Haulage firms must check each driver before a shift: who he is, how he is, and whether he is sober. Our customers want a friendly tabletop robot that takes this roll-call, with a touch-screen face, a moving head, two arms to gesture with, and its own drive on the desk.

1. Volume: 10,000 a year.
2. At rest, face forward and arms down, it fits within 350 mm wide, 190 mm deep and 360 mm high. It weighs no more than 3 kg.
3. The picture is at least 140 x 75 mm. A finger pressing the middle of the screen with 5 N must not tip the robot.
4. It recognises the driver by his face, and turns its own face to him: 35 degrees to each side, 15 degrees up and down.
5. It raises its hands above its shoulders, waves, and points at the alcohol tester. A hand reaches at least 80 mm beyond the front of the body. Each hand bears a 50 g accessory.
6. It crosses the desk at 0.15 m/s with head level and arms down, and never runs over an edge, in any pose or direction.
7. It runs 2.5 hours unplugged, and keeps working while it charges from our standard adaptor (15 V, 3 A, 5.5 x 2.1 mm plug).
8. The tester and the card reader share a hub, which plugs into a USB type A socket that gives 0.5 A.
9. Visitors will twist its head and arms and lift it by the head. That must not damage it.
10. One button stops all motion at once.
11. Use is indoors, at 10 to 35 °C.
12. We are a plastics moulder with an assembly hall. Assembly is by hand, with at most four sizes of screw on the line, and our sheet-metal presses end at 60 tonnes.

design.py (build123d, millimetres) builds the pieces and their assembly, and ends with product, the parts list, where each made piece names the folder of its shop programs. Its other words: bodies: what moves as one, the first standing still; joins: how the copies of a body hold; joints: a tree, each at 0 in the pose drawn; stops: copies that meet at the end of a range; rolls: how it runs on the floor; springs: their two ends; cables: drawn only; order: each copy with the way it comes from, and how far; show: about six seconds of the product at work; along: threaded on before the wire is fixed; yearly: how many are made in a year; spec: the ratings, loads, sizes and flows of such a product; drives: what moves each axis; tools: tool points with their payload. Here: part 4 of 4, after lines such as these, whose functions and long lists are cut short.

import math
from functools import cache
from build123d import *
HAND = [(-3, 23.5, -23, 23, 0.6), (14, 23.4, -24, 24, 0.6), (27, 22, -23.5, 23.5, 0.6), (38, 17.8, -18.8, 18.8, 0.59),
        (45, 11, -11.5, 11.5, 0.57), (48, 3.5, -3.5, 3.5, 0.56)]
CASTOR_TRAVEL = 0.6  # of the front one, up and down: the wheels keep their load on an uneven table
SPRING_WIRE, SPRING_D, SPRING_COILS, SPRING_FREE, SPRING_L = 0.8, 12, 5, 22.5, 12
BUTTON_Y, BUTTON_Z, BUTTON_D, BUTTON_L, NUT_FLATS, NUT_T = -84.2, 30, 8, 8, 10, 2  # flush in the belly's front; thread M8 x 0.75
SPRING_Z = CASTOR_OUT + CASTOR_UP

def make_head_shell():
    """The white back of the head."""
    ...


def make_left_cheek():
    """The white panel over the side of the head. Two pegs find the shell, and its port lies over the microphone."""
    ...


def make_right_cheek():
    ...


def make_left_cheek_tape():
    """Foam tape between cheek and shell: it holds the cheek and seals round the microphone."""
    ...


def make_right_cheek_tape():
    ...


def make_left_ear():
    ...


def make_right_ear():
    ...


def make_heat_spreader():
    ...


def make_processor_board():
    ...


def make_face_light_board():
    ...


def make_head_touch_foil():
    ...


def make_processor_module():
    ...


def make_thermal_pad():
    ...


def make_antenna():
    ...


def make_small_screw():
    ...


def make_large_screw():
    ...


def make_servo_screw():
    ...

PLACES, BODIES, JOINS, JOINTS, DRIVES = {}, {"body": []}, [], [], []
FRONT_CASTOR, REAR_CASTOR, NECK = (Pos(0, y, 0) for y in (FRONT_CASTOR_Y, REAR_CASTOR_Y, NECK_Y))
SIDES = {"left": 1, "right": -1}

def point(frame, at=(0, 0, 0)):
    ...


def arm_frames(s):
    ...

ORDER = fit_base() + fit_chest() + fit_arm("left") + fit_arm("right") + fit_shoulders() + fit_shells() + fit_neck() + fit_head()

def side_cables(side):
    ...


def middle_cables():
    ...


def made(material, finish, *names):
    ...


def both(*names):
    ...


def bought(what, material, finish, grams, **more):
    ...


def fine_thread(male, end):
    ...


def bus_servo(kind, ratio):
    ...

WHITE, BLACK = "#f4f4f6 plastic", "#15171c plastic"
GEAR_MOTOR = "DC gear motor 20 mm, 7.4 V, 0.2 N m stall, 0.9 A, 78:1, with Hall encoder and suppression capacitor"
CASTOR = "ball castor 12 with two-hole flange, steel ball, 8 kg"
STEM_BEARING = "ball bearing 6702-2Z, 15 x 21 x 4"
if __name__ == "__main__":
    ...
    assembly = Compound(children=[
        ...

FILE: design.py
        *[at * make_antenna() for at in PLACES["Antenna"]],  # Antenna
        *[at * make_face_light_board() for at in PLACES["Face light board"]],  # Face light board
        *[at * make_processor_board() for at in PLACES["Processor board"]],  # Processor board
        *[at * make_processor_module() for at in PLACES["Processor module"]],  # Processor module
        *[at * make_thermal_pad() for at in PLACES["Thermal pad"]],  # Thermal pad
        *[at * make_heat_spreader() for at in PLACES["Heat spreader"]],  # Heat spreader
        *[at * make_head_shell() for at in PLACES["Head shell"]],  # Head shell
        *[at * make_head_touch_foil() for at in PLACES["Head touch foil"]],  # Head touch foil
        *[at * make_left_cheek() for at in PLACES["Left cheek"]],  # Left cheek
        *[at * make_right_cheek() for at in PLACES["Right cheek"]],  # Right cheek
        *[at * make_left_cheek_tape() for at in PLACES["Left cheek tape"]],  # Left cheek tape
        *[at * make_right_cheek_tape() for at in PLACES["Right cheek tape"]],  # Right cheek tape
        *[at * make_left_ear() for at in PLACES["Left ear"]],  # Left ear
        *[at * make_right_ear() for at in PLACES["Right ear"]],  # Right ear
        *[at * make_small_screw() for at in PLACES["Small screw"]],  # Small screw
        *[at * make_large_screw() for at in PLACES["Large screw"]],  # Large screw
        *[at * make_servo_screw() for at in PLACES["Servo screw"]],  # Servo screw
    ])

product = {
    "name": "Tabletop roll-call assistant robot",
    "yearly": 10000,
    "pieces": {
        **made("ABS", WHITE, "Front shell", "Rear shell", "Deck", "Neck collar", "Head shell", "Ball cap"),
        **made("ABS", WHITE, *both("cheek", "link top", "link bottom", "upper arm outer", "upper arm inner", "forearm rear", "forearm front")),
        **made("PC-ABS", WHITE, "Shoulder fork", "Base"),
        **made("PC-ABS", BLACK, "Bezel", "Display carrier"),
        **made("PA6-GF30", "dark grey plastic", "Chest frame", "Shoulder frame", "Neck yoke", "Motor clamp", "Wheel hub", *both("pitch stop ring")),
        **made("TPE", "black rubber", "Tyre"),
        **made("silicone", "#45b4ec plastic", *both("ear")),
        # Guides and lenses are translucent and take their colour from their LEDs
        **made("PC", "#1e6cff plastic", "Face light guide"),
        **made("PC", "#7f9ce6 plastic", "Hand lens"),
        **made("PC", "#b5e2fb plastic", "Ring light guide"),
        **made("HDPE", "#dcdcde plastic", "Sensor dome"),
        **made("acetal (POM)", "white plastic", "Pivot bush", "Castor guide"),
        **made("spring steel", "blackened steel", "Castor spring"),
        **made("steel DC01", "zinc steel", "Tilt bracket", "Horn key", "Battery strap"),
        **made("aluminium 1050-H14", "aluminium", "Heat spreader"),
        **made("foam", "black rubber", "Battery pad", "Display pad"),
        **made("FR4", "green plastic", "Motion board", "Processor board", "Chest board", "Face light board", "Hand light board"),
        **bus_servo("Servo", 280),
        **bus_servo("Neck servo", 350),
        "Gear motor": bought(GEAR_MOTOR, "steel", "zinc steel", 46),
        "Gear motor shaft": bought(GEAR_MOTOR, "steel", "steel", 1),
        "Castor cup": bought(CASTOR, "zinc steel", "zinc steel", 16.5),
        "Castor ball": bought(CASTOR, "bearing steel", "chrome", 7.1),
        "Neck bearing inner": {"bought": "BEARING 6804"},
        "Neck bearing outer": {"bought": "BEARING 6804"},
        "Neck circlip": bought("circlip DIN 471 20 x 1.2", "spring steel", "blackened steel", 1.3, flexible=True),
        "Stem bearing inner": bought(STEM_BEARING, "bearing steel", "steel", 1.4),
        "Stem bearing outer": bought(STEM_BEARING, "bearing steel", "steel", 2),
        "Battery": bought("lithium-ion battery pack 2S2P, 7.4 V 4.4 Ah, 33 Wh, with 20 A protection board, thermistor and XT30 plug",
                          "lithium-ion cells", "blue plastic", 205),
        "Edge sensor": bought("reflective infrared sensor TCRT5000, 3.3 V", "plastic", "black plastic", 0.6),
        "Microphone": bought("digital MEMS microphone (PDM) in a 6 mm capsule, 3.3 V, with lead and plug", "aluminium", "aluminium", 0.2),
        "Speaker": bought("speech loudspeaker, 40 mm square frame, 8 ohm, 3 W", "steel", "black paint", 44),
        "Power button": bought("panel push button M8 x 0.75, momentary, 24 V 50 mA", "brass", "nickel", 3, threads=fine_thread(True, -BUTTON_L)),
        "Button nut": bought("panel nut M8 x 0.75", "brass", "nickel", 0.6, threads=fine_thread(False, NUT_T)),
        "Cover glass": bought("strengthened cover glass 2 mm, edges ground", "glass", "clear", 108),
        "Glass tape": bought("frame of black double-sided acrylic foam tape, 0.2 thick", "foam", "#15171c plastic", 1.5),
        "Optical adhesive": bought("soft optically clear resin, poured and cured, 1.3 thick", "acrylic", "clear", 17, flexible=True),
        "Display": bought("7-inch IPS display module 1024 x 600 with capacitive touch layer for a bonded cover, 3.3 V, backlight 5 V 2 W",
                          "glass", "#e3eaf8 plastic", 145),
        "Camera": bought("camera module 5 megapixels, MIPI, 3.3 V", "plastic", "#3a3f4a plastic", 1),
        "Processor module": bought("Android system module with Wi-Fi and Bluetooth, 3.8 V, 3 W", "FR4", "tin", 10),
        "Thermal pad": bought("self-adhesive thermal pad 30 x 30 x 2, 5 W/mK", "silicone", "grey rubber", 5),
        "Antenna": bought("self-adhesive flex antenna 2.4 and 5 GHz, with lead", "polyimide", "black plastic", 0.5),
        "Belly touch foil": bought("self-adhesive copper foil, touch electrode", "copper", "copper", 0.5, flexible=True),
        "Head touch foil": bought("self-adhesive copper foil, touch electrode 56 x 28", "copper", "copper", 0.9, flexible=True),
        "Hand touch foil": bought("self-adhesive copper foil, touch electrode 11 x 18", "copper", "copper", 0.1, flexible=True),
        **{name: bought("double-sided acrylic foam tape, 0.7 thick", "foam", "grey rubber", 0.4) for name in both("cheek tape")},
        "Cap tape": bought("ring of double-sided acrylic foam tape, 0.5 thick", "foam", "grey rubber", 0.1),
        "Small screw": {"bought": "TAPPING 2.2x6.5"},
        "Large screw": {"bought": "TAPPING 2.9x9.5"},
        "Servo screw": {"bought": "ISO7045 M2x6"},  # with a nylon locking patch
    },
    "bodies": BODIES,
    "joins": JOINS,
    # The servos' set limits end the ranges, and the controller must keep the links apart where several joints move together.
    # Pan and pitch have hard stops beyond their limits, so that no hand can wind up their cables; the tilt's keep the head off deck and collar.
    # Below level the head's weight lowers it and the servo only holds back, so the chin rests on a finger with 10 N at most.
    # The controller caps all arm joints at 0.2 N m, and raises the head again as soon as it meets a finger.
    "joints": JOINTS,
    "stops": [{"joint": "castor travel", "at": -CASTOR_TRAVEL, "between": ["Castor cup-1", "Base-1"]},
              {"joint": "castor travel", "at": CASTOR_TRAVEL, "between": ["Castor cup-1", "Castor guide-1"]}],
    "springs": [{"copy": "Castor spring-1", "from": ["front cup", point(FRONT_CASTOR, (0, 0, SPRING_Z))],
                 "to": ["body", point(FRONT_CASTOR, (0, 0, SPRING_Z + SPRING_L))]}],
    "drives": DRIVES,
    "tools": [{"on": f"{side.title()} forearm front-1", "at": point(arm_frames(s)[3], (0, -2, 1 - HAND[-1][0])), "payload_kg": 0.05}
              for side, s in SIDES.items()],
    # With the head level or up and the arms down it runs at full speed, brakes at 1.5 m/s2 and stops within 8 of an edge's signal.
    # In any other pose, and astern, the controller keeps the speed to 80 and brakes at 0.7 m/s2: it stops within 5.
    # It also turns on the spot
    "rolls": {"along": [0, -1, 0], "wheels": [["left wheel", "Tyre-1"], ["right wheel", "Tyre-2"],
                                              ["front castor", "Castor ball-1"], ["rear castor", "Castor ball-2"]]},
    # Rails, all on the motion board:
    #   15 V, 3 A from the adaptor's jack, through fuse and diode to the 2 A charger, which watches the battery's thermistor.
    #   7.4 V from the battery, 16 A at peak, through an XT30 plug, 1.3 mm2 wires and a 20 A fuse.
    #   The motor rail, 13.8 A at stall, behind a 2 milliohm transistor that is off unless the controller holds it on.
    #   The system rail, from the adaptor while it is plugged in, else from the battery through its own 4 A fuse; so the charger can finish.
    #   5 V, 3 A from that, for head, chest, amplifier and USB, and from it 3.3 V, 0.5 A for controller, encoders and edge sensors.
    # The power button is also the stop button: a press cuts the motor rail and the wheel driver in hardware, and three seconds cut all.
    # A watchdog drops the motor rail 0.1 s after the controller hangs.
    # The servos with their encoders, 1.2 A each at stall, hang on one three-wire bus in four branches, each with an 8.5 A plug and a 4 A fuse:
    # left and right arm (pitch, lift and elbow, 3.6 A), the two swing servos (2.4 A), and pan and tilt (2.4 A).
    # Behind each pitch servo the bus, 2.4 A, runs through its coiled flex, which drops 0.2 V at stall.
    # The hand's light board shares the elbow's plug, makes its own 4 V, and reads the hand's two foils.
    # Each wheel motor, 0.9 A, hangs on one 1.2 A bridge of the driver, its encoder on the same cable.
    # Edge sensors, chest board (presence sensor, ring light, belly foil, two microphones) and loudspeaker have a lead each.
    # The power button's two wires run through the chest board and in its lead, straight to the cut-off on the motion board.
    # The edge sensors' emitters are pulsed at 1 kHz: only a rise from dark to lit counts as table, so sunlight or a broken lead reads as an edge.
    # The head's harness takes 5 V, serial data, USB, balanced sound and the belly microphones' clock and data to the processor board,
    # which serves display, touch layer, camera, face lights, two microphones, foil and antenna.
    "cables": side_cables("left") + side_cables("right") + middle_cables(),
    "order": ORDER,
    "show": [
        {"light": True, "seconds": 0.3},
        {"move": {"roll": 50, "pan": 30, "tilt": -10}, "seconds": 1},
        {"move": {"pan": 0, "tilt": 5, "left swing": 45, "right swing": 45, "left pitch": 50, "right pitch": 50, "left elbow": 30, "right elbow": 30},
         "seconds": 1.2},
        {"move": {"pan": -35, "tilt": -20, "left swing": 0, "right swing": 10, "left pitch": 0, "right pitch": 30,
                  "right lift": 50, "left elbow": 0, "right elbow": -30}, "seconds": 1.2},
        {"move": {"pan": 15, "tilt": 0, "right swing": 0, "right pitch": 0, "right lift": 0, "right elbow": 0, "left pitch": 150, "left lift": 45},
         "seconds": 1.2},
        {"move": {"left lift": 70, "left elbow": -25}, "seconds": 0.4},
        {"move": {"left lift": 45, "left elbow": 10}, "seconds": 0.4},
        {"move": {"roll": 0, "pan": 0, "left pitch": 0, "left lift": 0, "left elbow": 0}, "seconds": 1.2},
    ],
    # Mean power and run time are estimates.
    "spec": {"size": [None, 166, 318], "grams": 2500, "volts": 7.4, "watts": 12, "run_hours": 2.5},
}
